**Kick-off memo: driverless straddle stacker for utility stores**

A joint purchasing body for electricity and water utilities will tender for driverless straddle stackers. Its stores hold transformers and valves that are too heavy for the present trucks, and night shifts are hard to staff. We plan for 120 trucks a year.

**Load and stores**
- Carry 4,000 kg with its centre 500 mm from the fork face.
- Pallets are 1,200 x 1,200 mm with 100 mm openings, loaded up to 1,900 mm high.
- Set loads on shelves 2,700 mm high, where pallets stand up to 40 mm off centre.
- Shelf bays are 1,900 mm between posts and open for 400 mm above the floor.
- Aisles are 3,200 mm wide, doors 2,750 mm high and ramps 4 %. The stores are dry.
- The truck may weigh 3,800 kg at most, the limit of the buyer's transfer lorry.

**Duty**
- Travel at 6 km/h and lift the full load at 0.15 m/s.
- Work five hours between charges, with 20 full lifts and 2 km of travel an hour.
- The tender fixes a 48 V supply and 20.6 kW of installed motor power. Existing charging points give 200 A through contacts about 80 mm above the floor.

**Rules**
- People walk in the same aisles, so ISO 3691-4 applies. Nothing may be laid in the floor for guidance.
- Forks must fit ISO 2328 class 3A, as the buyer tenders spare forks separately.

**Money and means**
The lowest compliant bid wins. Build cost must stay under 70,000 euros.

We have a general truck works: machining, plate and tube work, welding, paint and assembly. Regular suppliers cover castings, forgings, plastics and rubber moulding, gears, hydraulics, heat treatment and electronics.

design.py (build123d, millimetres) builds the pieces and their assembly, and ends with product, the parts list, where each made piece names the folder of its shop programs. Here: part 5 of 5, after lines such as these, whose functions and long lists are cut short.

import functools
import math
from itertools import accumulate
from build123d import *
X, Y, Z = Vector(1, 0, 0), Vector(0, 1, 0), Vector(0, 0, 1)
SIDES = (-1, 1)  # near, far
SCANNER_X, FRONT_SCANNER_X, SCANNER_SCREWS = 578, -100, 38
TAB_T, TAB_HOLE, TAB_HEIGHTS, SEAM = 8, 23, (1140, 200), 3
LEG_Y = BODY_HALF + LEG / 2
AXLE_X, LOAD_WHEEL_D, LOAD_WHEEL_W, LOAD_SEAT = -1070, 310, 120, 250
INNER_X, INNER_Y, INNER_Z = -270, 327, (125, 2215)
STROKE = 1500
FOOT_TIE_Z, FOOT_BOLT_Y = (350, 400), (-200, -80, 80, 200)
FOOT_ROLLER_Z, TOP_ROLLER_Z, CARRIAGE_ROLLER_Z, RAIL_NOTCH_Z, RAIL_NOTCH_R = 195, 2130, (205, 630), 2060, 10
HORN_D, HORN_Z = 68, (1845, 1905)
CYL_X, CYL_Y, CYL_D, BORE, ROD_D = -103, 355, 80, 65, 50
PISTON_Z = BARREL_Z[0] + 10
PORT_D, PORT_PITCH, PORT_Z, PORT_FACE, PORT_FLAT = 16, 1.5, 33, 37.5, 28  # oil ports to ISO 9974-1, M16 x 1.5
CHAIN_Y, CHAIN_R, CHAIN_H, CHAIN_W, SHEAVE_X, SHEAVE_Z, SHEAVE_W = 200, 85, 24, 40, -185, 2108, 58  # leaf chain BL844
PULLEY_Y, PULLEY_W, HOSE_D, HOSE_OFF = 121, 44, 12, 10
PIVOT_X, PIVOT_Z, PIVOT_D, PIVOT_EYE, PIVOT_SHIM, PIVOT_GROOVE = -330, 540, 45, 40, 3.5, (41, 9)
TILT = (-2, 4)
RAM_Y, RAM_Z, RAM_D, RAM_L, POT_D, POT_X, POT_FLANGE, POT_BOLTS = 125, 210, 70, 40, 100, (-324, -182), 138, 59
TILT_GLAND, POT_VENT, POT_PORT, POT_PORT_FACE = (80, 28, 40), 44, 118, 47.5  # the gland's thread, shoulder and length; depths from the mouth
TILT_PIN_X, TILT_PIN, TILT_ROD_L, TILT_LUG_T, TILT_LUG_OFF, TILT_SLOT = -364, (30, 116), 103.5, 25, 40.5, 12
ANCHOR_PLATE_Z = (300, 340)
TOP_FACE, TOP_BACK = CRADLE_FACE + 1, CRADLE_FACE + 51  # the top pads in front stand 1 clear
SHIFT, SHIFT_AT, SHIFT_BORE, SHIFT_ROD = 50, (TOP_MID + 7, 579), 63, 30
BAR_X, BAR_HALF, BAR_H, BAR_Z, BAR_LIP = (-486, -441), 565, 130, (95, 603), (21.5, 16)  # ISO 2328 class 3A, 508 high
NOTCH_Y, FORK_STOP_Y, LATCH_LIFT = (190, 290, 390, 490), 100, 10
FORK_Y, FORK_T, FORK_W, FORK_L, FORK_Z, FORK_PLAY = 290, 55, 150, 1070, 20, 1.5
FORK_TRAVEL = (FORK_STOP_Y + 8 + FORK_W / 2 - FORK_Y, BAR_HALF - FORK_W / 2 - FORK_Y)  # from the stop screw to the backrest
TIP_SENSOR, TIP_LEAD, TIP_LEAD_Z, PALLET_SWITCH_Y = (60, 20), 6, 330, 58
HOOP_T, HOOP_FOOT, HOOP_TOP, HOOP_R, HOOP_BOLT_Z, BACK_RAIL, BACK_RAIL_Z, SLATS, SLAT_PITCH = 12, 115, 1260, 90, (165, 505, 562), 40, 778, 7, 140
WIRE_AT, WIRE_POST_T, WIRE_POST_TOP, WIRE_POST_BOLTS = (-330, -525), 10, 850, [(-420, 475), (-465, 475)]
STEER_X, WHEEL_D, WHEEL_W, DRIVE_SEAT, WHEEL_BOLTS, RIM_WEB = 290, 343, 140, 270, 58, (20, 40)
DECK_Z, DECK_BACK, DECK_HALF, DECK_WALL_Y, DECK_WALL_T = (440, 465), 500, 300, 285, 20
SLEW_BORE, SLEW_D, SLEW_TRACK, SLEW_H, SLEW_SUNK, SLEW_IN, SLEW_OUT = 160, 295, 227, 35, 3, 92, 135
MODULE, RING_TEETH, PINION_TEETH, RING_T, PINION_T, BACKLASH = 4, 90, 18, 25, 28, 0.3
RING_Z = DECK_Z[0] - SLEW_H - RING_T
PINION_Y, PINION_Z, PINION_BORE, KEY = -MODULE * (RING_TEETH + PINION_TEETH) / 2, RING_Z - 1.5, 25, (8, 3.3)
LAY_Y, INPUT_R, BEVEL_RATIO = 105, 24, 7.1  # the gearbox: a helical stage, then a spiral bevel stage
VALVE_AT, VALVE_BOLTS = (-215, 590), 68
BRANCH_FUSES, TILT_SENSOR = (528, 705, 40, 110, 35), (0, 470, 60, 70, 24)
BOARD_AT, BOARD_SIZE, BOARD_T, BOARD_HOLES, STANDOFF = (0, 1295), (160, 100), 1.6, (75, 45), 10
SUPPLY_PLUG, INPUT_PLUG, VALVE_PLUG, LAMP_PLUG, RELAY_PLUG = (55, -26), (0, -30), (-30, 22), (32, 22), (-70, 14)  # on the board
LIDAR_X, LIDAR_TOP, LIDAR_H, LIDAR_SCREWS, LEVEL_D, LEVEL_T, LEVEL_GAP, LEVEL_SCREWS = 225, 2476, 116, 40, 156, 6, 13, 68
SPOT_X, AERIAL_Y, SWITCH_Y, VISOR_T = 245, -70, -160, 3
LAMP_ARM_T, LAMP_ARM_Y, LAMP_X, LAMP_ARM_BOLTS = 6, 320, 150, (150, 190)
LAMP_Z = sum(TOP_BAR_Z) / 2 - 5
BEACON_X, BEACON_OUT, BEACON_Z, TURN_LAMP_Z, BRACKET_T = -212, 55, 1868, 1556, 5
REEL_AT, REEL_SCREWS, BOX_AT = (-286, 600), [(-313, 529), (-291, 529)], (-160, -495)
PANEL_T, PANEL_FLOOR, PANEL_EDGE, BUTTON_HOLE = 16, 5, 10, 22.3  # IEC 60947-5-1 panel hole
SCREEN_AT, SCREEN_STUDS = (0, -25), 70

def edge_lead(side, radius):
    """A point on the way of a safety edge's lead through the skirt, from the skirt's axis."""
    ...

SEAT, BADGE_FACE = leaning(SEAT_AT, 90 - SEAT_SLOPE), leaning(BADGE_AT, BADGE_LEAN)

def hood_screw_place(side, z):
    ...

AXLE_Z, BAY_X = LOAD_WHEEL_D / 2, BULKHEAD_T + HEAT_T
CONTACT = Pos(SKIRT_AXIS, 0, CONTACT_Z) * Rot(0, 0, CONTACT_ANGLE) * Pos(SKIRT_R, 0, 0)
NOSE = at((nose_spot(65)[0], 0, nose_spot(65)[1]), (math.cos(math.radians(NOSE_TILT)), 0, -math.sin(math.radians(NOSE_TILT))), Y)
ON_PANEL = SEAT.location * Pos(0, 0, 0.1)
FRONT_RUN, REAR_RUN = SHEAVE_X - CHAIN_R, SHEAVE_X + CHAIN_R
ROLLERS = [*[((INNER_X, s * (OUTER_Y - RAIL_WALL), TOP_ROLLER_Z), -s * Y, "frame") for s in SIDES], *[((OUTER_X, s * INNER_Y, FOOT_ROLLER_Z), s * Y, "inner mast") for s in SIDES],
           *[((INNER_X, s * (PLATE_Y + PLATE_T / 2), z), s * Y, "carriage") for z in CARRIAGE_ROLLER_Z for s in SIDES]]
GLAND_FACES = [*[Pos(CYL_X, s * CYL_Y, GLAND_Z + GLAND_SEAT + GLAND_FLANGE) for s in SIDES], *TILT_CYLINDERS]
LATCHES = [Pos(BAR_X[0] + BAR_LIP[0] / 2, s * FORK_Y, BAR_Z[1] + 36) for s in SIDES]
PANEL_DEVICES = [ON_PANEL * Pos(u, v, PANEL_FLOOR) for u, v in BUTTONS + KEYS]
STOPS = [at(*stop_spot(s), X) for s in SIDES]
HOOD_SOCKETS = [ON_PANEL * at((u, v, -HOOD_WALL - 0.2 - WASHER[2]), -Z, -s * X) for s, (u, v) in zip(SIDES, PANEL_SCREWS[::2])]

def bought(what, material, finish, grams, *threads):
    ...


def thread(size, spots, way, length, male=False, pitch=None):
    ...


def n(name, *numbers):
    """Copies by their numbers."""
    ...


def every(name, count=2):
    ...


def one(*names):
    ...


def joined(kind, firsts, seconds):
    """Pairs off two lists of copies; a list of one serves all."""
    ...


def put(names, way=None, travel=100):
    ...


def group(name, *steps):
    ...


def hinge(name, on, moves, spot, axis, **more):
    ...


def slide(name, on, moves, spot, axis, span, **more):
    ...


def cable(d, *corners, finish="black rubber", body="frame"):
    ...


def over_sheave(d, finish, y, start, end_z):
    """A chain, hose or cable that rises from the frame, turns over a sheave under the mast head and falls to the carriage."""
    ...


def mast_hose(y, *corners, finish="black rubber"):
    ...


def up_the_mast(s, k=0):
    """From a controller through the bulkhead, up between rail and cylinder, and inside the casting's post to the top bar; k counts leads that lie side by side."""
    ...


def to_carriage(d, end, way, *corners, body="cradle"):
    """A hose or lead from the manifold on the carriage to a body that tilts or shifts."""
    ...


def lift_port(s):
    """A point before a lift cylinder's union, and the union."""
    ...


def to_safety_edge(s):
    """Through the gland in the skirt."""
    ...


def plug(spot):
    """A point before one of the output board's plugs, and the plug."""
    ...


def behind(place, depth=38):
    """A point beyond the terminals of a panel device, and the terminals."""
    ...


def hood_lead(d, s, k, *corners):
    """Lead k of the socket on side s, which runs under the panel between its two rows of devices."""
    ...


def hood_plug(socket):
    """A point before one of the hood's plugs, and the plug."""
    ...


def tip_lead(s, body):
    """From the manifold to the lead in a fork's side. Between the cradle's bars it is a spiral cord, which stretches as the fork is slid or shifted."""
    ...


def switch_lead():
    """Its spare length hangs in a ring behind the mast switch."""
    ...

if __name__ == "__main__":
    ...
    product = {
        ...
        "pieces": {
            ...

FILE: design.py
            "Junction box": bought("sensor junction box with M12 sockets", "ABS", "#d5d8d6 plastic", 350),
            "Start button": bought("push button 22 mm, 1 NO, 24 V", "PA6", "white plastic", 30, button_thread),
            "Reset button": bought("push button 22 mm, 1 NO, 24 V", "PA6", "#1c46a8 plastic", 30, button_thread),
            "Pause button": bought("push button 22 mm, 1 NC, 24 V", "PA6", "#d8402a plastic", 30, button_thread),
            "Run button": bought("push button 22 mm, 1 NO, 24 V", "PA6", "#12806e plastic", 30, button_thread),
            "Stop button": bought("latching mushroom stop switch for a 22 mm hole, two break contacts", "PA6", "red plastic", 50, button_thread),
            "Key switch": bought("key switch 22 mm, 2 positions", "zinc", "chrome", 60, button_thread),
            "Hood socket": bought(connector, "PBT-GF30", "grey plastic", 55),
            "Hood plug": bought(connector, "PBT-GF30", "grey plastic", 70),
            "Screen": bought("touch screen 7 inch, 24 V 6 W", "PC", "#9aa5ab plastic", 450, thread(5, [(s * SCREEN_STUDS, 0, 0) for s in SIDES], -Z, 12, True)),
        },
        "bodies": {
            "frame": one("Bulkhead"),
            "steered unit": one("Gearbox case", "Ring gear", "Slewing inner ring") + every("Ring gear screw", 8),
            "drive wheel": one("Gearbox output", "Drive rim", "Drive tyre") + every("Wheel bolt", 6),
            "lay shaft": one("Gearbox lay shaft"),
            "rotor": one("Traction rotor", "Gearbox input", "Brake disc"),
            "pinion": one("Steering gearmotor shaft", "Pinion", "Pinion washer", "Pinion screw"),
            **{f"{side} load wheel": n("Load wheel hub", k) + n("Load tyre", k) + n("Wheel bearing outer ring", 2 * k - 1, 2 * k) for k, _, side in sides},
            "inner mast": inner_rails + one("Mast head") + every("Rail lip") + every("Inner tie") + every("Head bolt") + every("Rear head bolt", 6) + every("Rod bolt") + every("Piston rod") + every("Piston") + every("Piston seal") + every("Guide ring") + every("Sheave lug", 4)
            + every("Sheave bearing inner ring", 4) + every("Sheave shim", 4) + every("Sheave pin") + every("Pin set screw", 4) + n("Roller stub", 3, 4) + roller_hubs[2:4],
            **{f"{side} sheave": n("Sheave", k) + n("Sheave bearing outer ring", 2 * k - 1, 2 * k) for k, _, side in sides},
            **{f"{side} pulley": n("Hose pulley", k) for k, _, side in sides},
            "carriage": every("Roller plate") + one("Carriage bar", "Tilt plate", "Anchor plate", "Hose manifold", "Pivot shaft") + every("Manifold screw") + every("Pivot set screw") + every("Pivot shim")
            + every("Tilt cylinder") + every("Tilt cylinder bolt", 8) + every("Tilt gland") + n("Rod bush", 3, 4) + n("Rod wiper", 3, 4) + n("Breather", 3, 4) + n("Union", 3, 4)
            + n("Chain anchor", 3, 4) + n("Anchor nut", 5, 6, 7, 8) + n("Roller stub", 5, 6, 7, 8) + roller_hubs[4:],
            **{f"roller {k + 1}": [tyre] for k, tyre in enumerate(roller_tyres)},
            **{f"{side} ram": n("Tilt piston", k) + n("Tilt piston seal", k) + n("Tilt guide ring", k) + n("Tilt pin bush", k) + n("Tilt pin", k) + n("Tilt pin clip", 2 * k - 1, 2 * k) for k, _, side in sides},
            "cradle": one("Cradle top bar", "Cradle low bar", "Shift barrel", "Wire post", "Tilt sensor") + every("Sensor screw") + every("Cradle arm") + every("Tilt lug", 4) + every("Pivot bush") + every("Wear pad", 8) + every("Pad shim") + every("Pad screw", 32) + every("Grease nipple", 4) + every("Shift bolt") + every("Post bolt"),
            "fork frame": one("Upper fork bar", "Lower fork bar", "Shift rod", "Pallet camera", "Pallet switch", "Backrest hoop", "Backrest rail") + every("End post") + every("Upper hook") + every("Lower hook") + every("Hook bolt", 4) + every("Fork stop")
            + every("Backrest slat", SLATS) + every("Backrest stiffener") + every("Backrest bolt", 4) + every("Backrest foot screw"),
            **{f"{side} fork": n("Fork", k) + n("Fork tip sensor", k) + n("Fork latch", k) for k, _, side in sides},
            **{f"{side} latch": n("Latch pin", k) for k, _, side in sides},
        },
        # The welds are MAG welds, whose beads aren't drawn; the pistons' studs, the glands, and all screws of wheels, drive, mast and carriage are set with threadlocker
        "joins": [
            *joined("weld", one("Bulkhead"), every("Side plate") + one("Base plate", "Deck", "Floor plate", "Pump shelf") + every("Deck wall") + every("Mast cheek")),
            *joined("weld", one("Base plate"), every("Side plate") + every("Deck wall") + one("Skirt")),
            *joined("weld", one("Deck"), every("Deck wall")), *joined("weld", one("Pump shelf"), one("Deck wall", "Side plate")), *joined("weld", one("Skirt"), one("Contact guard", "Sill")),
            *joined("weld", every("Side plate"), every("Hood tab", 4)), *joined("weld", every("Side plate"), every("Cleat")), *joined("weld", every("Side plate"), legs),
            *joined("weld", one("Floor plate"), legs + every("Mast cheek") + every("Gusset rib", 4)), *joined("weld", legs, every("Gusset rib", 4)), *joined("weld", every("Mast cheek"), every("Gusset rib", 4)),
            *joined("weld", legs, every("Outer cheek")), *joined("weld", legs, every("Inner cheek")), *joined("weld", every("Nose plate"), every("Outer cheek")), *joined("weld", every("Nose plate"), every("Inner cheek")),
            *joined("weld", n("Cover side", 1, 3), every("Inner cheek")), *joined("weld", n("Cover side", 2, 4), every("Outer cheek")), *joined("weld", every("Wheel cover"), every("Cover side", 4)),
            *joined("weld", legs, heels), *joined("weld", every("Side plate"), heels), *joined("weld", heels, every("Heel cap")), *joined("weld", one("Mast cheek"), one("Reel bracket")),
            *[join for pair in (legs, every("Outer cheek"), heels) for join in joined("weld", every("Edge rail"), pair)],
            *joined("glue", every("Edge rail"), every("Safety edge")), *joined("glue", every("Nose plate"), every("Safety edge")),
            *joined("weld", every("Tank wall"), one("Tank floor")), *joined("weld", every("Tank wall"), one("Tank lid")), [*every("Tank wall"), "weld"],
            *[join for pair in (every("Trunnion"), one("Foot tie"), one("Band"), top_ties, every("Strap plate"), every("Cylinder saddle"), n("Lamp bracket", 1, 2), n("Lamp bracket", 3, 4), every("Roller stub")) for join in joined("weld", outer_rails, pair)],
            *joined("weld", one("Top bar"), top_ties), *joined("weld", one("Band"), every("Clamp block")),
            *[join for pair in (every("Rail lip"), n("Inner tie", 1), n("Inner tie", 2), n("Roller stub", 3, 4)) for join in joined("weld", inner_rails, pair)],
            *joined("weld", one("Mast head"), every("Sheave lug", 4)),
            *joined("weld", every("Barrel"), every("Cylinder base")), *joined("weld", every("Barrel"), every("Collar")),
            *[join for pair in (one("Carriage bar"), one("Tilt plate"), one("Anchor plate"), n("Roller stub", 5, 6), n("Roller stub", 7, 8)) for join in joined("weld", every("Roller plate"), pair)],
            *joined("weld", one("Tilt plate"), one("Anchor plate")),
            *joined("weld", every("Cradle arm"), one("Cradle top bar")), *joined("weld", one("Cradle low bar"), every("Cradle arm") + every("Tilt lug", 4)),
            *joined("weld", one("Upper fork bar"), every("End post") + every("Upper hook")), *joined("weld", one("Lower fork bar"), every("End post")),
            *joined("weld", one("Backrest hoop"), one("Backrest rail") + every("Backrest stiffener") + every("Backrest slat", SLATS)), *joined("weld", one("Backrest rail"), every("Backrest slat", SLATS)),
            *joined("weld", every("Boom side"), one("Boom root")), *joined("weld", every("Boom side"), one("Boom deck")), *joined("weld", every("Boom side"), one("Boom floor")),
            *joined("weld", one("Lidar post"), one("Boom deck", "Post cap")),
            *joined("press", every("Load wheel hub"), every("Load tyre")), *joined("press", every("Load wheel hub"), every("Wheel bearing outer ring", 4)), *joined("press", one("Drive rim"), one("Drive tyre")),
            *joined("press", every("Sheave"), every("Sheave bearing outer ring", 4)), *joined("press", every("Roller stub", 8), roller_hubs), *joined("press", every("Cradle arm"), every("Pivot bush")),
            *[join for name in ("Rod bush", "Rod wiper") for join in joined("press", every("Gland") + every("Tilt gland"), every(name, 4))], *joined("press", every("Tilt piston"), every("Tilt pin bush")),
            *joined("glue", one("Hood"), one("Badge") + every("Reflector")),  # acrylic transfer tape
        ],
        "joints": [
            hinge("steering", "frame", "steered unit", (STEER_X, 0, DECK_Z[0] - SLEW_H / 2), Z, range=[-90, 90]),
            hinge("traction", "steered unit", "drive wheel", (STEER_X, 110, WHEEL_D / 2), Y),
            hinge("lay shaft", "steered unit", "lay shaft", (STEER_X, LAY_Y, 300), Z),
            hinge("rotor", "steered unit", "rotor", (STEER_X, 0, RING_Z), Z),
            hinge("pinion", "frame", "pinion", (STEER_X, PINION_Y, DECK_Z[1]), Z),
            *[hinge(f"{side} load wheel", "frame", f"{side} load wheel", (AXLE_X, s * LEG_Y, AXLE_Z), Y) for _, s, side in sides],
            slide("lift", "frame", "inner mast", (CYL_X, 0, PISTON_Z), Z, (0, STROKE)),
            slide("carriage", "inner mast", "carriage", (INNER_X, 0, CARRIAGE_ROLLER_Z[0]), Z, (0, STROKE)),
            # The controller allows tilt only with the forks off the floor
            hinge("tilt", "carriage", "cradle", (PIVOT_X, 0, PIVOT_Z), Y, range=list(TILT), after={"lift": 150}),
            slide("side shift", "cradle", "fork frame", (SHIFT_AT[0], 0, SHIFT_AT[1]), Y, (-SHIFT, SHIFT)),
            # Each fork is set by hand, with its latch lifted
            *[slide(f"{side} fork", "fork frame", f"{side} fork", (BAR_X[0], s * FORK_Y, BAR_Z[1]), s * Y, FORK_TRAVEL, after={f"{side} latch": LATCH_LIFT}, holds_by=[f"Latch pin-{k}", "Upper fork bar-1"]) for k, s, side in sides],
            *[slide(f"{side} latch", f"{side} fork", f"{side} latch", LATCHES[k - 1].position, Z, (0, LATCH_LIFT)) for k, _, side in sides],
            *[slide(f"{side} ram", "carriage", f"{side} ram", (POT_X[0], s * RAM_Y, RAM_Z), -X, (-11.6, 23.3)) for _, s, side in sides],
            *[hinge(f"{side} sheave", "inner mast", f"{side} sheave", (SHEAVE_X, s * CHAIN_Y, SHEAVE_Z), -Y) for _, s, side in sides],
            *[hinge(f"{side} pulley", "inner mast", f"{side} pulley", (SHEAVE_X, s * PULLEY_Y, SHEAVE_Z), -Y) for _, s, side in sides],
            *[hinge(f"roller {k + 1}", on, f"roller {k + 1}", Vector(spot) + way * 25, Y) for k, (spot, way, on) in enumerate(ROLLERS)],
        ],
        "stops": [
            {"joint": "lift", "at": 0, "between": one("Piston", "Cylinder base")},
            {"joint": "lift", "at": STROKE, "between": one("Piston", "Gland")},
            {"joint": "tilt", "at": TILT[0], "between": one("Cradle arm", "Tilt plate")},
            {"joint": "tilt", "at": TILT[1], "between": one("Tilt piston", "Tilt gland")},
            *[{"joint": f"{side} fork", "at": end, "between": [f"Fork-{k}", stop]} for k, _, side in sides for end, stop in zip(FORK_TRAVEL, (f"Fork stop-{k}", "Backrest hoop-1"))],
            *[{"joint": f"{side} latch", "at": end, "between": n("Latch pin", k) + n("Fork latch", k)} for k, _, side in sides for end in (0, LATCH_LIFT)],
            *[{"joint": "side shift", "at": s * SHIFT, "between": one("Shift rod", "Shift barrel")} for s in SIDES],
        ],
        "couples": [
            {"follows": "pinion", "drive": "steering", "ratio": -RING_TEETH / PINION_TEETH, "between": one("Pinion", "Ring gear")},
            {"follows": "lay shaft", "drive": "traction", "ratio": -BEVEL_RATIO, "between": one("Gearbox lay shaft", "Gearbox output"), "unit": True},
            {"follows": "rotor", "drive": "lay shaft", "ratio": 1 - LAY_Y / INPUT_R, "between": one("Gearbox input", "Gearbox lay shaft"), "unit": True},
            {"follows": "carriage", "drive": "lift", "ratio": 1, "cable": True},
        ],
        "loops": [{"between": ["cradle", f"{side} ram"], "type": "slot", "at": [TILT_PIN_X, s * RAM_Y, RAM_Z], "axis": [0, 1, 0], "along": [0, 0, 1]} for _, s, side in sides],
        "rolls": {"along": [1, 0, 0], "wheels": [["traction", "Drive tyre-1"], ["near load wheel", "Load tyre-1"], ["far load wheel", "Load tyre-2"]], "driven_by": "traction"},
        "drives": [
            {"joint": "traction", "by": one("Traction stator", "Traction rotor"), "rated": 870, "peak": 1900, "speed": 650, "brake": True, "with": "steering"},
            {"joint": "steering", "by": one("Steering gearmotor case", "Steering gearmotor shaft"), "rated": 430, "peak": 900, "speed": 60},
            {"joint": "lift", "by": one("Barrel", "Piston rod"), "rated": 106000, "peak": 116000, "speed": 100, "brake": True},
            {"joint": "tilt", "by": one("Tilt cylinder", "Tilt piston"), "rated": 40000, "peak": 44000, "speed": 2, "brake": True},
            {"joint": "side shift", "by": one("Shift barrel", "Shift rod"), "rated": 38500, "peak": 42000, "speed": 50, "brake": True},
        ],
        "tools": [{"on": "Fork-1", "at": [BAR_X[0] - FORK_T - 500, 0, FORK_Z + FORK_T], "payload_kg": 4000}],  # the load stands on both forks
        "carries": [{"on": every("Fork"), "newtons": 39240}],
        # 48 V from the battery, 500 A fuse and 600 A main contactor, two 70 mm2 leads a pole: traction inverter (450 A) to its motor, brake and encoder; from its studs, 70 mm2, the pump inverter (450 A)
        #     to its motor; by a 60 A fuse, 16 mm2, the steering inverter (70 A) to the gearmotor and its encoder. The inverters' ratings are phase peaks; together they are set to draw 480 A at most,
        #     300 A of it for the pump, so the truck travels slower while it lifts. From ahead of the contactor, by a 15 A fuse, 2.5 mm2, the converter. The charging contact (200 A) goes to the battery's own switch.
        # 24 V 16 A from the converter, by the control fuses:
        #     5 A, safety controller (stop and reset buttons, safety edges, both floor scanners, obstacle scanner, and by the junction box the fork tip sensors and the height encoder);
        #     5 A, navigation computer (lidar, aerial, mast switch, screen, buttons, keys, and by the junction box the height encoder, tilt and side shift sensors, pallet camera and pallet switch);
        #     10 A, output board, with a fuse in each circuit (beacons, turn, line and spot lamps; through the valve relay, the six coils: raise, lower, tilt back and forward, shift near and far).
        # CAN: the navigation computer commands the pump, traction and steering inverters on one chain, and reads their encoders, the lift's pressure and the battery there; a second bus joins it to the safety controller.
        # A stop drops the contactor, the inverters' enable and the valve relay, so that the brake falls in and every seat valve shuts. The relay also stays open while no hydraulic move is called for.
        # Forks first, the truck travels with the forks 300 up, and the front scanner looks under the load and between the legs; with lower forks it only creeps, guarded by the tip sensors.
        # Signal cables have their supply, return and bus in one sheath; the ties that hold them to rails and walls aren't drawn
        "cables": [
            # leaf chains BL844, each drawn as two cords
            *[over_sheave(CHAIN_H, "blackened steel", y, [["frame", [REAR_RUN, y, HORN_Z[1] + 62], [0, 0, 1]]], ANCHOR_PLATE_Z[1] + 62) for y in (s * CHAIN_Y + a * (CHAIN_W - CHAIN_H) / 2 for s in SIDES for a in SIDES)],
            # hoses: suction, pressure, return, lift cylinders, tilt, side shift
            cable(32, (271, 355, 511), (271, 235, 515), (135, 125, 520), (150, -190, 528), (75, -396, 545), (75, -396, 332), (175, -430, 332)),
            cable(20, (175, -474, 332), (75, -480, 332), (75, -480, 565), (55, -295, 565)),
            cable(24, (62, -135, 558), (62, -108, 556), (62, -30, 486), (62, 190, 482), (229, 275, 511), (229, 355, 511)),
            cable(16, (55, -268, 640), (55, -268, 740), (-70, -250, 740), *lift_port(-1)),
            cable(16, (55, -240, 640), (55, -240, 725), (-50, -232, 725), (-50, 150, 520), *lift_port(1)),
            mast_hose(-PULLEY_Y - HOSE_OFF, (55, -212, 640), (55, -212, 755), (-75, -212, 755)),
            mast_hose(PULLEY_Y - HOSE_OFF, (55, -190, 640), (55, -190, 755), (-45, -190, 755), (-45, 90, 850)),
            mast_hose(PULLEY_Y + HOSE_OFF, (55, -168, 640), (55, -168, 748), (-25, -168, 748), (-25, 120, 810)),
            *[cable(10, (FRONT_RUN + 25, s * RAM_Y, 360), (POT_X[0] + POT_PORT, s * RAM_Y, 360), (POT_X[0] + POT_PORT, s * RAM_Y, RAM_Z + POT_PORT_FACE + 20), body="carriage") for s in SIDES],
            *[to_carriage(10, (SHIFT_AT[0] + 34, s * 50, SHIFT_AT[1] + 14), (-0.92, 0, -0.39), (FRONT_RUN, s * 30, 380), (FRONT_RUN, s * 30, 600), (-320, s * 45, 622)) for s in SIDES],
            # 48 V
            *[cable(14, (345, 414 + y, 955), (410, 414 + y, 955), (410, 460 + y, 765), (75, 460 + y, 765), finish="red rubber") for y in (0, 16)],
            *[cable(14, (75, 457 + y, 743), (165, 457 + y, 743), (165, 457 + y, 640), (110, 457 + y, 640), finish="red rubber") for y in (0, 15)],
            *[cable(14, (110, 457 + y, 620), (182 + y, 457 + y, 620), (182 + y, 230 - y, 645), (120, 230 - y, 645), finish="red rubber") for y in (0, 15)],
            cable(14, (120, 118, 645), (166, 118, 645), (166, 25, 645), (120, 25, 645), finish="red rubber"),
            *[cable(14, (345, 380, 955 + z), (410 + z, 380, 955 + z), (410 + z, 233, 715 - z), (120, 233, 715 - z)) for z in (0, 15)],
            cable(14, (120, 118, 715), (166, 118, 715), (166, 25, 715), (120, 25, 715)),
            *[cable(12, (120, 175 + 20 * k, 680), (255 + 35 * k, 175 + 20 * k, 725), (255 + 35 * k, 124, 725), finish="orange rubber") for k in range(3)],
            *[cable(14, (120, -65, 685 + 16 * k), (168, -65, 685 + 16 * k), (168, -160, 734 + 16 * k), (200, -270, 734 + 16 * k), (200, -328, 734 + 16 * k), finish="orange rubber") for k in range(3)],
            cable(10, (95, 335, 765), (140, 335, 765), (140, 250, 820), (140, PINION_Y, 820), (STEER_X, PINION_Y, 820), (STEER_X, PINION_Y, 770)),
            cable(6, (75, 485, 737), (105, 485, 737), (105, 522, 722), (75, 522, 722), finish="red rubber"),
            cable(6, (75, 522, 688), (126, 522, 688), (126, 522, 598), (126, 375, 598), (90, 375, 598), finish="red rubber"),
            cable(8, (110, 490, 616), (143, 490, 616), (143, 534, 688), (75, 534, 688), finish="red rubber"),
            cable(8, (75, 534, 722), (125, 534, 722), (125, 440, 715), (125, 378, 755), (95, 378, 755), finish="red rubber"),
            cable(8, (95, 300, 735), (152, 300, 735), (152, 244, 724), (120, 244, 724)),
            cable(6, (90, 300, 610), (142, 300, 610), (142, 244, 703), (120, 244, 703)),
            *[cable(14, (610.5 - 3.6 * k, 222 + 24 * k, 118), (522, 210 + 24 * k, 118), (522, 210 + 24 * k, 600), (440, 275 + 30 * k, 955), (345, 275 + 30 * k, 955), finish=colour) for k, colour in enumerate(("red rubber", "black rubber"))],
            # brake and traction encoder
            cable(5, (120, 145, 720), (150, 145, 720), (150, 145, 800), (STEER_X, 145, 800), (STEER_X, 82.5, 800)),
            cable(6, (120, 140, 697), (190, 140, 697), (215, 90, 697)),
            # 24 V, enable and CAN
            cable(8, (90, 345, 580), (200, 345, 580), (185, 540, 580), (185, 540, 1310), (185, 162, 1310), (65, 162, 1310)),
            cable(6, (65, 162, 1282), (92, 162, 1282), (92, 535, 1282), (92, 535, 1163)),
            cable(6, (65, 150, 1280), (125, 150, 1280), (125, 110, 1235), (102, -530, 1235), (102, -530, 1163)),
            cable(8, (65, 138, 1280), (105, 138, 1280), *plug(SUPPLY_PLUG)),
            # the navigation computer to the safety controller, and to the inverters' chain
            cable(7, (45, -590, 1163), (45, -590, 1225), (45, 590, 1225), (45, 590, 1163)),
            cable(7, (120, -535, 1025), (186, -535, 1025), (186, -535, 830), (135, -330, 834), (125, -20, 834), (150, -20, 700), (120, -20, 700)),
            # the safety controller to the valve relay's coils, and its contacts to the output board
            cable(7, (100, 575, 1163), (100, 575, 1228), (132, 380, 1228), (132, -158, 1228), (132, -158, 1285), (100, -158, 1285)),
            cable(7, (100, -142, 1305), (128, -142, 1305), (128, RELAY_PLUG[0], BOARD_AT[1] + RELAY_PLUG[1]), plug(RELAY_PLUG)[1]),
            # the pressure sensor to the pump inverter
            cable(5, (55, VALVE_AT[0] + VALVE_BOLTS, 685), (55, VALVE_AT[0] + VALVE_BOLTS, 712), (145, -110, 660), (145, -45, 660), (120, -45, 660)),
            # the safety controller to the contactor and the inverters' chain; the output board's inputs and valve coils; the battery
            cable(6, (120, 535, 1040), (160, 520, 1040), (160, 520, 700), (160, 490, 660), (110, 485, 645)),
            cable(7, (120, 575, 1025), (170, 550, 1025), (170, 550, 800), (200, 520, 790), (200, 300, 790), (165, 190, 722), (120, 190, 722)),
            cable(6, (120, 110, 680), (150, 110, 680), (150, 45, 680), (120, 45, 680)),
            cable(6, (95, 365, 735), (130, 365, 735), (130, 380, 690), (150, 215, 690), (120, 190, 700)),
            cable(8, (90, -545, 1163), (90, -545, 1245), (90, -80, 1245), *plug(INPUT_PLUG)),
            cable(8, *plug(VALVE_PLUG)[::-1], (150, -60, 1335), (174, -530, 1295), (174, -530, 815), (120, -330, 815), (120, -249, 690), (120, -249, 628)),
            cable(6, (120, 560, 1075), (380, 560, 1075), (380, 340, 955), (345, 340, 955)),
            # each controller to its plug on the hood, with a loop that lets the hood be drawn off and unplugged
            cable(9, (120, -545, 1060), (360, -520, 1060), (440, -480, 600), (440, -300, 600), (400, -234, 1050), *hood_plug(HOOD_SOCKETS[0])),
            cable(9, (120, 545, 1095), (345, 520, 1095), (470, 170, 1000), (470, 150, 580), (470, 20, 580), (440, 120, 1050), *hood_plug(HOOD_SOCKETS[1])),
            # in the hood: the near socket to buttons, keys and screen; the far one to the reset and stop buttons
            *[hood_lead(5, -1, k, *behind(place)) for k, place in enumerate(PANEL_DEVICES[:1] + PANEL_DEVICES[3:])],
            hood_lead(6, -1, 5, *behind(ON_PANEL * Pos(*SCREEN_AT, PANEL_FLOOR), 20)),
            *[hood_lead(6, 1, k, *behind(place)) for k, place in enumerate([*PANEL_DEVICES[1:3], *STOPS])],
            # front and rear floor scanner, and safety edges
            cable(6, (75, 590, 1163), (75, 590, 1215), (75, 484, 1262), (-25, 484, 1262), (-15, 380, 1150), (-15, 380, 128), (-15, 0, 128), (FRONT_SCANNER_X + 30, 0, 128)),
            cable(6, (120, 590, 1060), (400, 560, 1060), (475, 520, 700), (480, 400, 200), (560, 300, 150), (560, 60, 92), (570, 30, 92)),
            cable(5, (120, 590, 1045), (385, 560, 1045), (465, 535, 700), *to_safety_edge(1)),
            cable(5, (120, 525, 1060), (375, 520, 1060), (480, -350, 700), *to_safety_edge(-1)),
            # mast: lidar, obstacle scanner, aerial, lamps, switch, junction box, encoder and its wire; the sensors on cradle and forks
            *[cable(6, *up_the_mast(-1, k), (58, -200, 2128 + 7 * k), (58, 16 * k, 2120 + 7 * k), (58, 16 * k, 2250), (150 + 12 * k, 16 * k, 2265), (125 + 20 * k, 16 * k, 2382), (LIDAR_X - 53, 16 * k, 2382)) for k in (0, -1)],
            cable(10, *up_the_mast(1), (58, 200, 2128), (75, 72, 2150), (335, 75, 2150), (340, 36, 2140)),
            cable(5, *up_the_mast(-1, 1), (-44, -150, 2135), (-44, -110, 2228), (-20, AERIAL_Y, 2222)),
            *[cable(7, *plug(LAMP_PLUG)[::-1], (80, s * 120, 1345), (60, s * 482, 1282), (-70, s * 482, 1282), (-144, s * 420, 1345), (-144, s * 375, 1420), (-144, s * 375, 1530), (-140, s * 445, 1545), (BEACON_X + 26, s * 445, 1585)) for s in SIDES],
            *[cable(7, (BEACON_X + 26, s * 440, 1605), (-140, s * 435, 1595), (-144, s * 375, 1600), (-144, s * 375, 1870), (-130, s * 445, 1880), (BEACON_X + 39, s * 450, 1880)) for s in SIDES],
            *[cable(6, (BEACON_X + 39, s * 445, 1893), (-115, s * 425, 1915), (-55, s * 402, 1995), (-48, s * 350, 2080), (-46, s * 275, 2112), (60, s * 280, 2118), (LAMP_X - 40, s * (LAMP_ARM_Y + 25), 2118), (LAMP_X - 40, s * (LAMP_ARM_Y + 25), LAMP_Z - 30)) for s in SIDES],
            cable(6, (LAMP_X + 40, -LAMP_ARM_Y - 25, LAMP_Z - 30), (LAMP_X + 40, -LAMP_ARM_Y - 25, 2120), (72, -235, 2135), (72, -70, 2135), (235, -70, 2128), (275, -100, 2065), (275, -70, 2065)),
            switch_lead(),
            cable(8, (120, -560, 1025), (158, -545, 1025), (158, -545, 800), (-50, -545, 800), (-60, -518, 720), (BOX_AT[0] + 46, -518, 720)),
            cable(6, (85, 520, 1163), (85, 520, 1215), (85, 456, 1262), (-22, 456, 1262), (-6, 380, 1130), (-6, -498, 1130), (-25, -498, 700), (BOX_AT[0] + 46, -498, 700)),

            cable(6, (REEL_AT[0], -480, REEL_AT[1] + 23), (REEL_AT[0], -480, 690), (BOX_AT[0] - 42, -480, 690)),
            {"d": 1.5, "finish": "stainless steel", "through": [["frame", [*WIRE_AT, 652], [0, 0, 1]], ["cradle", [*WIRE_AT, WIRE_POST_TOP], [0, 0, 1]]]},
            mast_hose(HOSE_OFF - PULLEY_Y, (BOX_AT[0] + 46, -476, 720), (-45, -476, 720), (-25, -490, 1090), (-20, -380, 1090), (-20, -200, 900), (-70, -116, 900), finish="grey rubber"),
            to_carriage(7, (BAR_X[0] + 40, 0, 78), (-1, 0, 0), (FRONT_RUN - 25, 0, 360), (-362, 0, 360), (-362, 0, 130), body="fork frame"),
            to_carriage(5, (BAR_X[0] + BAR_LIP[0] / 2 + 18, PALLET_SWITCH_Y, 78), (-1, 0, 0), (FRONT_RUN - 25, 20, 360), (-362, 20, 360), (-362, 20, 130), body="fork frame"),
            *[tip_lead(s, f"{side} fork") for _, s, side in sides],
            to_carriage(5, (TOP_BACK + TILT_SENSOR[4] + 10, *TILT_SENSOR[:2]), (-1, 0, 0), (FRONT_RUN, 10, 380), (FRONT_RUN, 10, 460), (-300, 5, 470)),
            to_carriage(5, (SHIFT_AT[0] + 34, 0, SHIFT_AT[1] + 14), (-0.92, 0, -0.39), (FRONT_RUN, -10, 380), (FRONT_RUN, -10, 600), (-320, 0, 618)),
        ],
        "order": [
            # the frame is welded and painted
            put(one("Bulkhead")), put(one("Base plate"), X), put(every("Deck wall"), X, 600), put(one("Deck"), X, 600),
            *[put(n("Side plate", k), s * Y) for k, s, _ in sides], put(one("Pump shelf"), X, 600), put(one("Skirt"), X, 200), put(one("Contact guard"), X), put(one("Sill"), X), put(every("Cleat"), X, 500), put(every("Hood tab", 4), X),
            *[put([legs[k - 1]], s * Y) for k, s, _ in sides], put(one("Floor plate"), -Z, 200), put(every("Mast cheek"), -X, 400), put(every("Gusset rib", 4), Z, 400), put(one("Reel bracket"), -Y, 300),
            put(every("Inner cheek") + every("Outer cheek"), -X), put(every("Nose plate"), -X), put(every("Cover side", 4), Z), put(every("Wheel cover"), Z),
            *[put([heels[k - 1]], s * Y, 250) for k, s, _ in sides], put(every("Heel cap"), Z, 200), *[put(n("Edge rail", k), s * Y, 300) for k, s, _ in sides],
            group("outer mast", put(outer_rails[:1]), put(n("Roller stub", 1), Y), put(one("Foot tie"), X), put(outer_rails[1:], -X, 200), put(n("Roller stub", 2), -Y), put(one("Band"), X, 300), put(every("Clamp block"), -X),
                  *[put([top_ties[k - 1]], X, 400) for k, s, _ in sides], put(one("Top bar"), X),
                  *[put(n("Trunnion", k) + n("Strap plate", k) + n("Lamp bracket", k, k + 2), s * Y) for k, s, _ in sides], put(every("Cylinder saddle"), X),
                  *[put([roller_hubs[k - 1], roller_tyres[k - 1]], -s * Y) for k, s, _ in sides]),
            group("inner mast", put(inner_rails[:1]), put(every("Inner tie"), X), put(inner_rails[1:], Y), *[put(n("Rail lip", k) + n("Roller stub", k + 2), s * Y) for k, s, _ in sides],
                  *[put([roller_hubs[k + 1], roller_tyres[k + 1]], s * Y) for k, s, _ in sides]),
            group("cradle", put(one("Cradle top bar")), put(every("Cradle arm"), X), put(one("Cradle low bar"), -X), put(every("Tilt lug", 4), X), *[put(n("Pivot bush", k), s * Y) for k, s, _ in sides],
                  put(n("Wear pad", 1, 2), Z), put(n("Wear pad", 3, 4, 5, 6), -X), put(every("Pad screw", 8), Z), put(n("Pad screw", *range(9, 25)), -X),
                  put(every("Pad shim"), X), put(n("Wear pad", 7, 8), X), put(n("Pad screw", *range(25, 33)), X), put(one("Tilt sensor"), X), put(every("Sensor screw"), X),
                  *[put(n("Grease nipple", k), s * Y) for k, s, _ in sides], put(n("Grease nipple", 3, 4), Z, 30)),
            # a gland goes over the rod's eye before the eye's bush is pressed in
            *[group(f"gland {k}", put([gland]), put(n("Rod bush", k), Plane(face).z_dir), put(n("Rod wiper", k), Plane(face).z_dir)) for k, (gland, face) in enumerate(zip(every("Gland") + every("Tilt gland"), GLAND_FACES), 1)],
            *[step for k, _, side in sides for step in (
                group(f"{side} tilt piston", put(n("Tilt piston", k)), put(n("Tilt piston seal", k), X), put(n("Tilt guide ring", k), X)),
                group(f"{side} tilt cylinder", put(n("Tilt cylinder", k)), put([f"@{side} tilt piston"], -X, 120), put([f"@gland {k + 2}"], -X, 120), put(n("Tilt pin bush", k), Y)))],
            group("fork frame", put(one("Lower fork bar")), put(every("End post"), Z), put(one("Upper fork bar"), Z), put(every("Upper hook"), X)),
            group("backrest", put(one("Backrest hoop")), put(one("Backrest rail"), X), put(every("Backrest slat", SLATS) + every("Backrest stiffener"), X)),
            group("carriage", put(one("Tilt plate")), put(one("Anchor plate"), Z), put(n("Roller plate", 1), -Y), put(one("Carriage bar"), Y), put(n("Roller plate", 2), Y),
                  *[put(n("Roller stub", k + 4, k + 6), s * Y) for k, s, _ in sides], *[put([f"@{side} tilt cylinder"], -X, 200) for _, _, side in sides], put(every("Tilt cylinder bolt", 8), -X), put(n("Union", 3, 4), Z), put(n("Breather", 3, 4), -Z),
                  put(n("Anchor nut", 5, 7), Z), put(n("Chain anchor", 3, 4), Z, 120), put(n("Anchor nut", 6, 8), -Z, 50),
                  put(["@cradle"], -X, 200), put(every("Pivot shim"), Z), put(one("Pivot shaft"), Y, 600), put(every("Pivot set screw"), X),
                  *[put(n("Tilt pin", k), -s * Y, 120) for k, s, _ in sides], *[put(n("Tilt pin clip", k, k + 2), s * Y, 15) for k, s, _ in sides],
                  *[put([roller_hubs[j], roller_tyres[j]], ROLLERS[j][1]) for j in range(4, 8)], put(one("Hose manifold"), X), put(every("Manifold screw"), Z, 60),
                  put(["@fork frame"], Z, 600), put(every("Lower hook"), -Z), put(every("Hook bolt", 4), X), put(one("Shift barrel", "Shift rod"), Z, 200), put(every("Shift bolt"), X), put(one("Wire post"), -Y, 300), put(every("Post bolt"), X),
                  put(every("Fork stop"), Z), *[put(n("Fork", k) + n("Fork tip sensor", k), s * Y, 400) for k, s, _ in sides], put(every("Fork latch") + every("Latch pin"), Z), put(one("Pallet camera", "Pallet switch"), -Z),
                  put(["@backrest"], Z, 600), *[put(n("Backrest bolt", 2 * k - 1, 2 * k) + n("Backrest foot screw", k), s * Y) for k, s, _ in sides]),
            *[step for k, s, side in sides for step in (
                group(f"{side} rod", put(n("Piston rod", k)), put(n("Piston", k), -Z), put(n("Piston seal", k), -Z), put(n("Guide ring", k), -Z)),
                group(f"{side} cylinder", put(n("Barrel", k)), put(n("Cylinder base", k), -Z), put(n("Collar", k), Z), put([f"@{side} rod"], Z, 1700), put([f"@gland {k}"], Z, 250), put(n("Breather", k), -s * Y)),
                group(f"{side} sheave", put(n("Sheave", k)), *[put(n("Sheave bearing outer ring", j) + n("Sheave bearing inner ring", j), a * Y) for j, a in zip((2 * k - 1, 2 * k), SIDES)]),
                group(f"{side} load wheel", put(n("Load wheel hub", k)), put(n("Load tyre", k), Y, 150), *[put(n("Wheel bearing outer ring", j) + n("Wheel bearing inner ring", j), a * Y) for j, a in zip((2 * k - 1, 2 * k), SIDES)]))],
            group("head", put(one("Mast head")), put(every("Sheave lug", 4), -Z), *[step for k, s, side in sides for step in (
                put([f"@{side} sheave"], -Z, 200), put(n("Sheave shim", 2 * k - 1, 2 * k), -Z, 150), put(n("Hose pulley", k), -Z, 200), put(n("Sheave pin", k), -s * Y, 160))], put(every("Pin set screw", 4), X)),
            group("mast", put(["@outer mast"]), put(["@inner mast"], -Z, 2200), put(["@carriage"], Z, 2200), *[put([f"@{side} cylinder"], Z, 1900) for _, _, side in sides], put(every("Base bolt"), -Z),
                  *[put(n("Union", k), -s * Y) for k, s, _ in sides], put(every("Cylinder strap"), X), *[put(n("Strap bolt", 2 * k - 1, 2 * k), s * Y) for k, s, _ in sides], put(every("Draw bolt"), X),
                  put(n("Anchor nut", 1, 3), Z), put(n("Chain anchor", 1, 2), Z, 120), put(n("Anchor nut", 2, 4), -Z, 50), put(["@head"], Z, 300), put(every("Head bolt") + every("Rear head bolt", 6) + every("Rod bolt"), Z),
                  put(every("Hose clamp"), -X), put(every("Clamp screw"), -X)),
            *[step for k, s, side in sides for step in (put([f"@{side} load wheel"], -Z, 350), put(n("Wheel spacer", 2 * k - 1, 2 * k), -Z, 200), put(n("Load axle", k), -s * Y, 200), put(n("Axle screw", 2 * k - 1, 2 * k), -s * Y))],
            put(n("Floor scanner", 2) + n("Scanner optics", 2), Z), put(n("Scanner screw", 3, 4), Z),
            put(one("Height encoder"), -X), put(every("Encoder screw"), -Y), put(["@mast"], Z, 1400), *[put(names, Z) for k in (1, 2) for names in (n("Trunnion cap", k), n("Cap bolt", 2 * k - 1, 2 * k))],
            put(every("Foot bolt", 4), X, 60), *[put(n("Gusset cover", k), s * Y + Z / 5, 400) for k, s, _ in sides], put(every("Gusset screw", 4), Z),
            # the drive unit goes in from below
            group("drive wheel", put(one("Drive rim")), put(one("Drive tyre"), Y, 150)),
            group("drive unit", put(one("Gearbox case", "Gearbox input", "Gearbox lay shaft", "Gearbox output")), put(["@drive wheel"], -Y, 200), put(every("Wheel bolt", 6), -Y),
                  put(one("Ring gear"), Z), put(one("Slewing inner ring", "Slewing outer ring"), Z), put(every("Ring gear screw", 8), Z)),
            put(["@drive unit"], -Z, 450), put(every("Slewing screw", 8), Z),
            group("heat plate", put(one("Heat plate")), put(one("Pump inverter", "Traction inverter", "Steering inverter", "Converter", "Contactor", "Main fuse", "Branch fuses"), X), put(every("Inverter screw", 14), X)),
            put(every("Grommet", 3) + one("Edge guard"), X), put(["@heat plate"], X, 700), put(every("Heat plate screw", 4), X), put(one("Valve block"), X, 700), put(every("Valve screw"), X),
            put(one("Steering gearmotor case", "Steering gearmotor shaft"), Z, 400), put(every("Gearmotor screw", 4), Z, 340), put(one("Pinion"), -Z, 40), put(one("Pinion washer"), -Z, 30), put(one("Pinion screw"), -Z, 30),
            put(one("Traction stator", "Traction shield", "Traction rotor"), Z, 1000), put(every("Motor screw", 4), Z), put(one("Brake body", "Brake disc"), Z), put(every("Brake screw", 3), Z),
            put(every("Rubber mount", 4), Z), put(one("Pump stator", "Pump shield", "Pump rotor", "Gear pump"), Z, 200), put(every("Mount screw", 4), Z, 40),
            group("tank", put(one("Tank floor")), put(n("Tank wall", 1), Z), put(n("Tank wall", 2), Z, 400), put(one("Tank lid"), Z), put(one("Oil filter", "Filler cap"), Z, 250), put(every("Lid screw", 4), Z)),
            put(["@tank"], Z, 200), put(every("Tank screw"), Z),
            {**put(one("Floor scanner", "Scanner optics")), "path": [[-25, 0, 0], [0, 0, 100]]}, put(every("Scanner screw"), Z), put(one("Charging contact") + every("Contact brush") + every("Pilot contact"), Plane(CONTACT).x_dir), put(every("Contact screw"), Plane(CONTACT).x_dir),
            put(one("Battery shelf"), X, 500), put(every("Shelf screw", 4) + every("Shelf grommet"), Z), put(every("Standoff", 4), X), put(one("Output board"), X), put(every("Board screw", 4), X),
            put(one("Battery"), X, 500), put(every("Battery bolt", 4), Z), put(one("Navigation computer", "Safety controller", "Valve relay", "Control fuses"), X, 500), put(every("Controller screw", 8), X),
            # sensors and lamps
            group("lidar", put(one("Lidar base", "Lidar window", "Lidar cap")), put(one("Levelling plate"), -Z), put(every("Lidar screw", 4), -Z),
                  put(every("Levelling screw", 4), Z), put(every("Levelling nut", 4), -Z), put(n("Levelling nut", 5, 6, 7, 8), -Z)),
            group("boom", put(one("Boom deck")), put(n("Boom side", 1), -Y), put(n("Boom side", 2), Y), put(one("Boom floor"), -Z), put(one("Boom root"), -X), put(one("Lidar post"), Z), put(one("Post cap"), Z),
                  put(["@lidar"], Z), put(one("Visor"), Plane(NOSE).z_dir), put(one("Obstacle scanner"), -Plane(NOSE).y_dir, 150), put(every("Visor screw"), Plane(NOSE).z_dir, 140), put(one("Spot lamp", "Spot lens", "Spot stirrup"), -Z)),
            put(["@boom"], X), put(every("Boom bolt", 4), X), put(every("Lamp arm"), X), put(every("Lamp arm bolt", 4), X),
            *[step for k, s, _ in sides for step in (put(n("Line lamp", k) + n("Line lens", k), s * Y), put(n("Lamp nut", k + 4), -s * Y, 30), put(n("Beacon base", k) + n("Beacon lens", k), Z, 16), put(n("Turn lamp", k), Z, 16))],
            put(every("Lamp nut", 4), -Z, 20), put(one("Aerial"), Z), put(one("Mast switch"), -Z, 20),
            put(one("Junction box"), Z), put(every("Box screw"), Z),
            *[put(n("Safety edge", k), s * Y, 300) for k, s, _ in sides], *[put(n("Cable gland", k), edge_lead(s, 0) - edge_lead(s, 1), 30) for k, s, _ in sides],
            # hood
            group("panel", put(one("Control panel")), put(one("Start button", "Reset button", "Pause button", "Run button", "Screen") + n("Stop button", 3) + every("Key switch"), SEAT.z_dir),
                  put(every("Button nut", 7) + every("Screen nut"), -SEAT.z_dir)),
            group("hood", put(one("Hood")), put(["@panel"], SEAT.z_dir), put(n("Hood washer", 5, 6, 7, 8), SEAT.z_dir), put(every("Panel screw", 4), SEAT.z_dir), put(n("Hood washer", 9, 10, 11, 12), -SEAT.z_dir),
                  put(every("Hood socket") + every("Hood plug"), -SEAT.z_dir), put(every("Panel nut", 4), -SEAT.z_dir), put(one("Badge") + every("Reflector"), BADGE_FACE.z_dir),
                  *[step for k, place in enumerate(STOPS, 1) for step in (put(n("Stop button", k), Plane(place).z_dir), put(n("Button nut", k + 7), -Plane(place).z_dir))]),
            put(["@hood"], X, 700), *[put(n(name, 2 * k - 1, 2 * k), Plane(hood_screw_place(s, TAB_HEIGHTS[0])).z_dir) for k, s, _ in sides for name in ("Hood washer", "Hood screw")],
        ],
        "show": [
            {"move": {"traction": -200, "lift": 150}, "seconds": 1},
            {"move": {"side shift": SHIFT, "tilt": TILT[1]}, "seconds": 0.8},
            {"move": {"lift": STROKE}, "seconds": 1.8},
            {"move": {"side shift": 0, "tilt": 0}, "seconds": 0.5},
            {"move": {"lift": 150, "traction": 0}, "seconds": 1.6},
            {"move": {"steering": 70}, "seconds": 0.6},
            {"move": {"steering": 0, "lift": 0}, "seconds": 0.6},
        ],
        "spec": {"grams": 3400000, "size": [None, None, LIDAR_TOP], "volts": 48, "watts": 20600,
                 # Oil from a union to the piston behind it; the valves and the far cylinders' like ways aren't listed
                 "flows": [{"of": "oil", "bar": 175, "in": [CYL_X, PORT_FACE + 18 - CYL_Y, FOOT_TIE_Z[1] + PORT_Z], "out": [CYL_X, -CYL_Y, PISTON_Z + 50], "open": {"lift": 150}, "bore": 7},
                           {"of": "oil", "bar": 175, "in": [POT_X[0] + POT_PORT, -RAM_Y, RAM_Z + POT_PORT_FACE + 18], "out": [POT_X[1] - 22, -RAM_Y, RAM_Z], "open": {"tilt": 0}, "bore": 6}],
                 "loads": [{"on": f"Fork-{k}", "newtons": 19620, "way": [0, 0, -1], "at": [BAR_X[0] - FORK_T - 500, s * FORK_Y, FORK_Z + FORK_T]} for k, s, _ in sides]},
    }
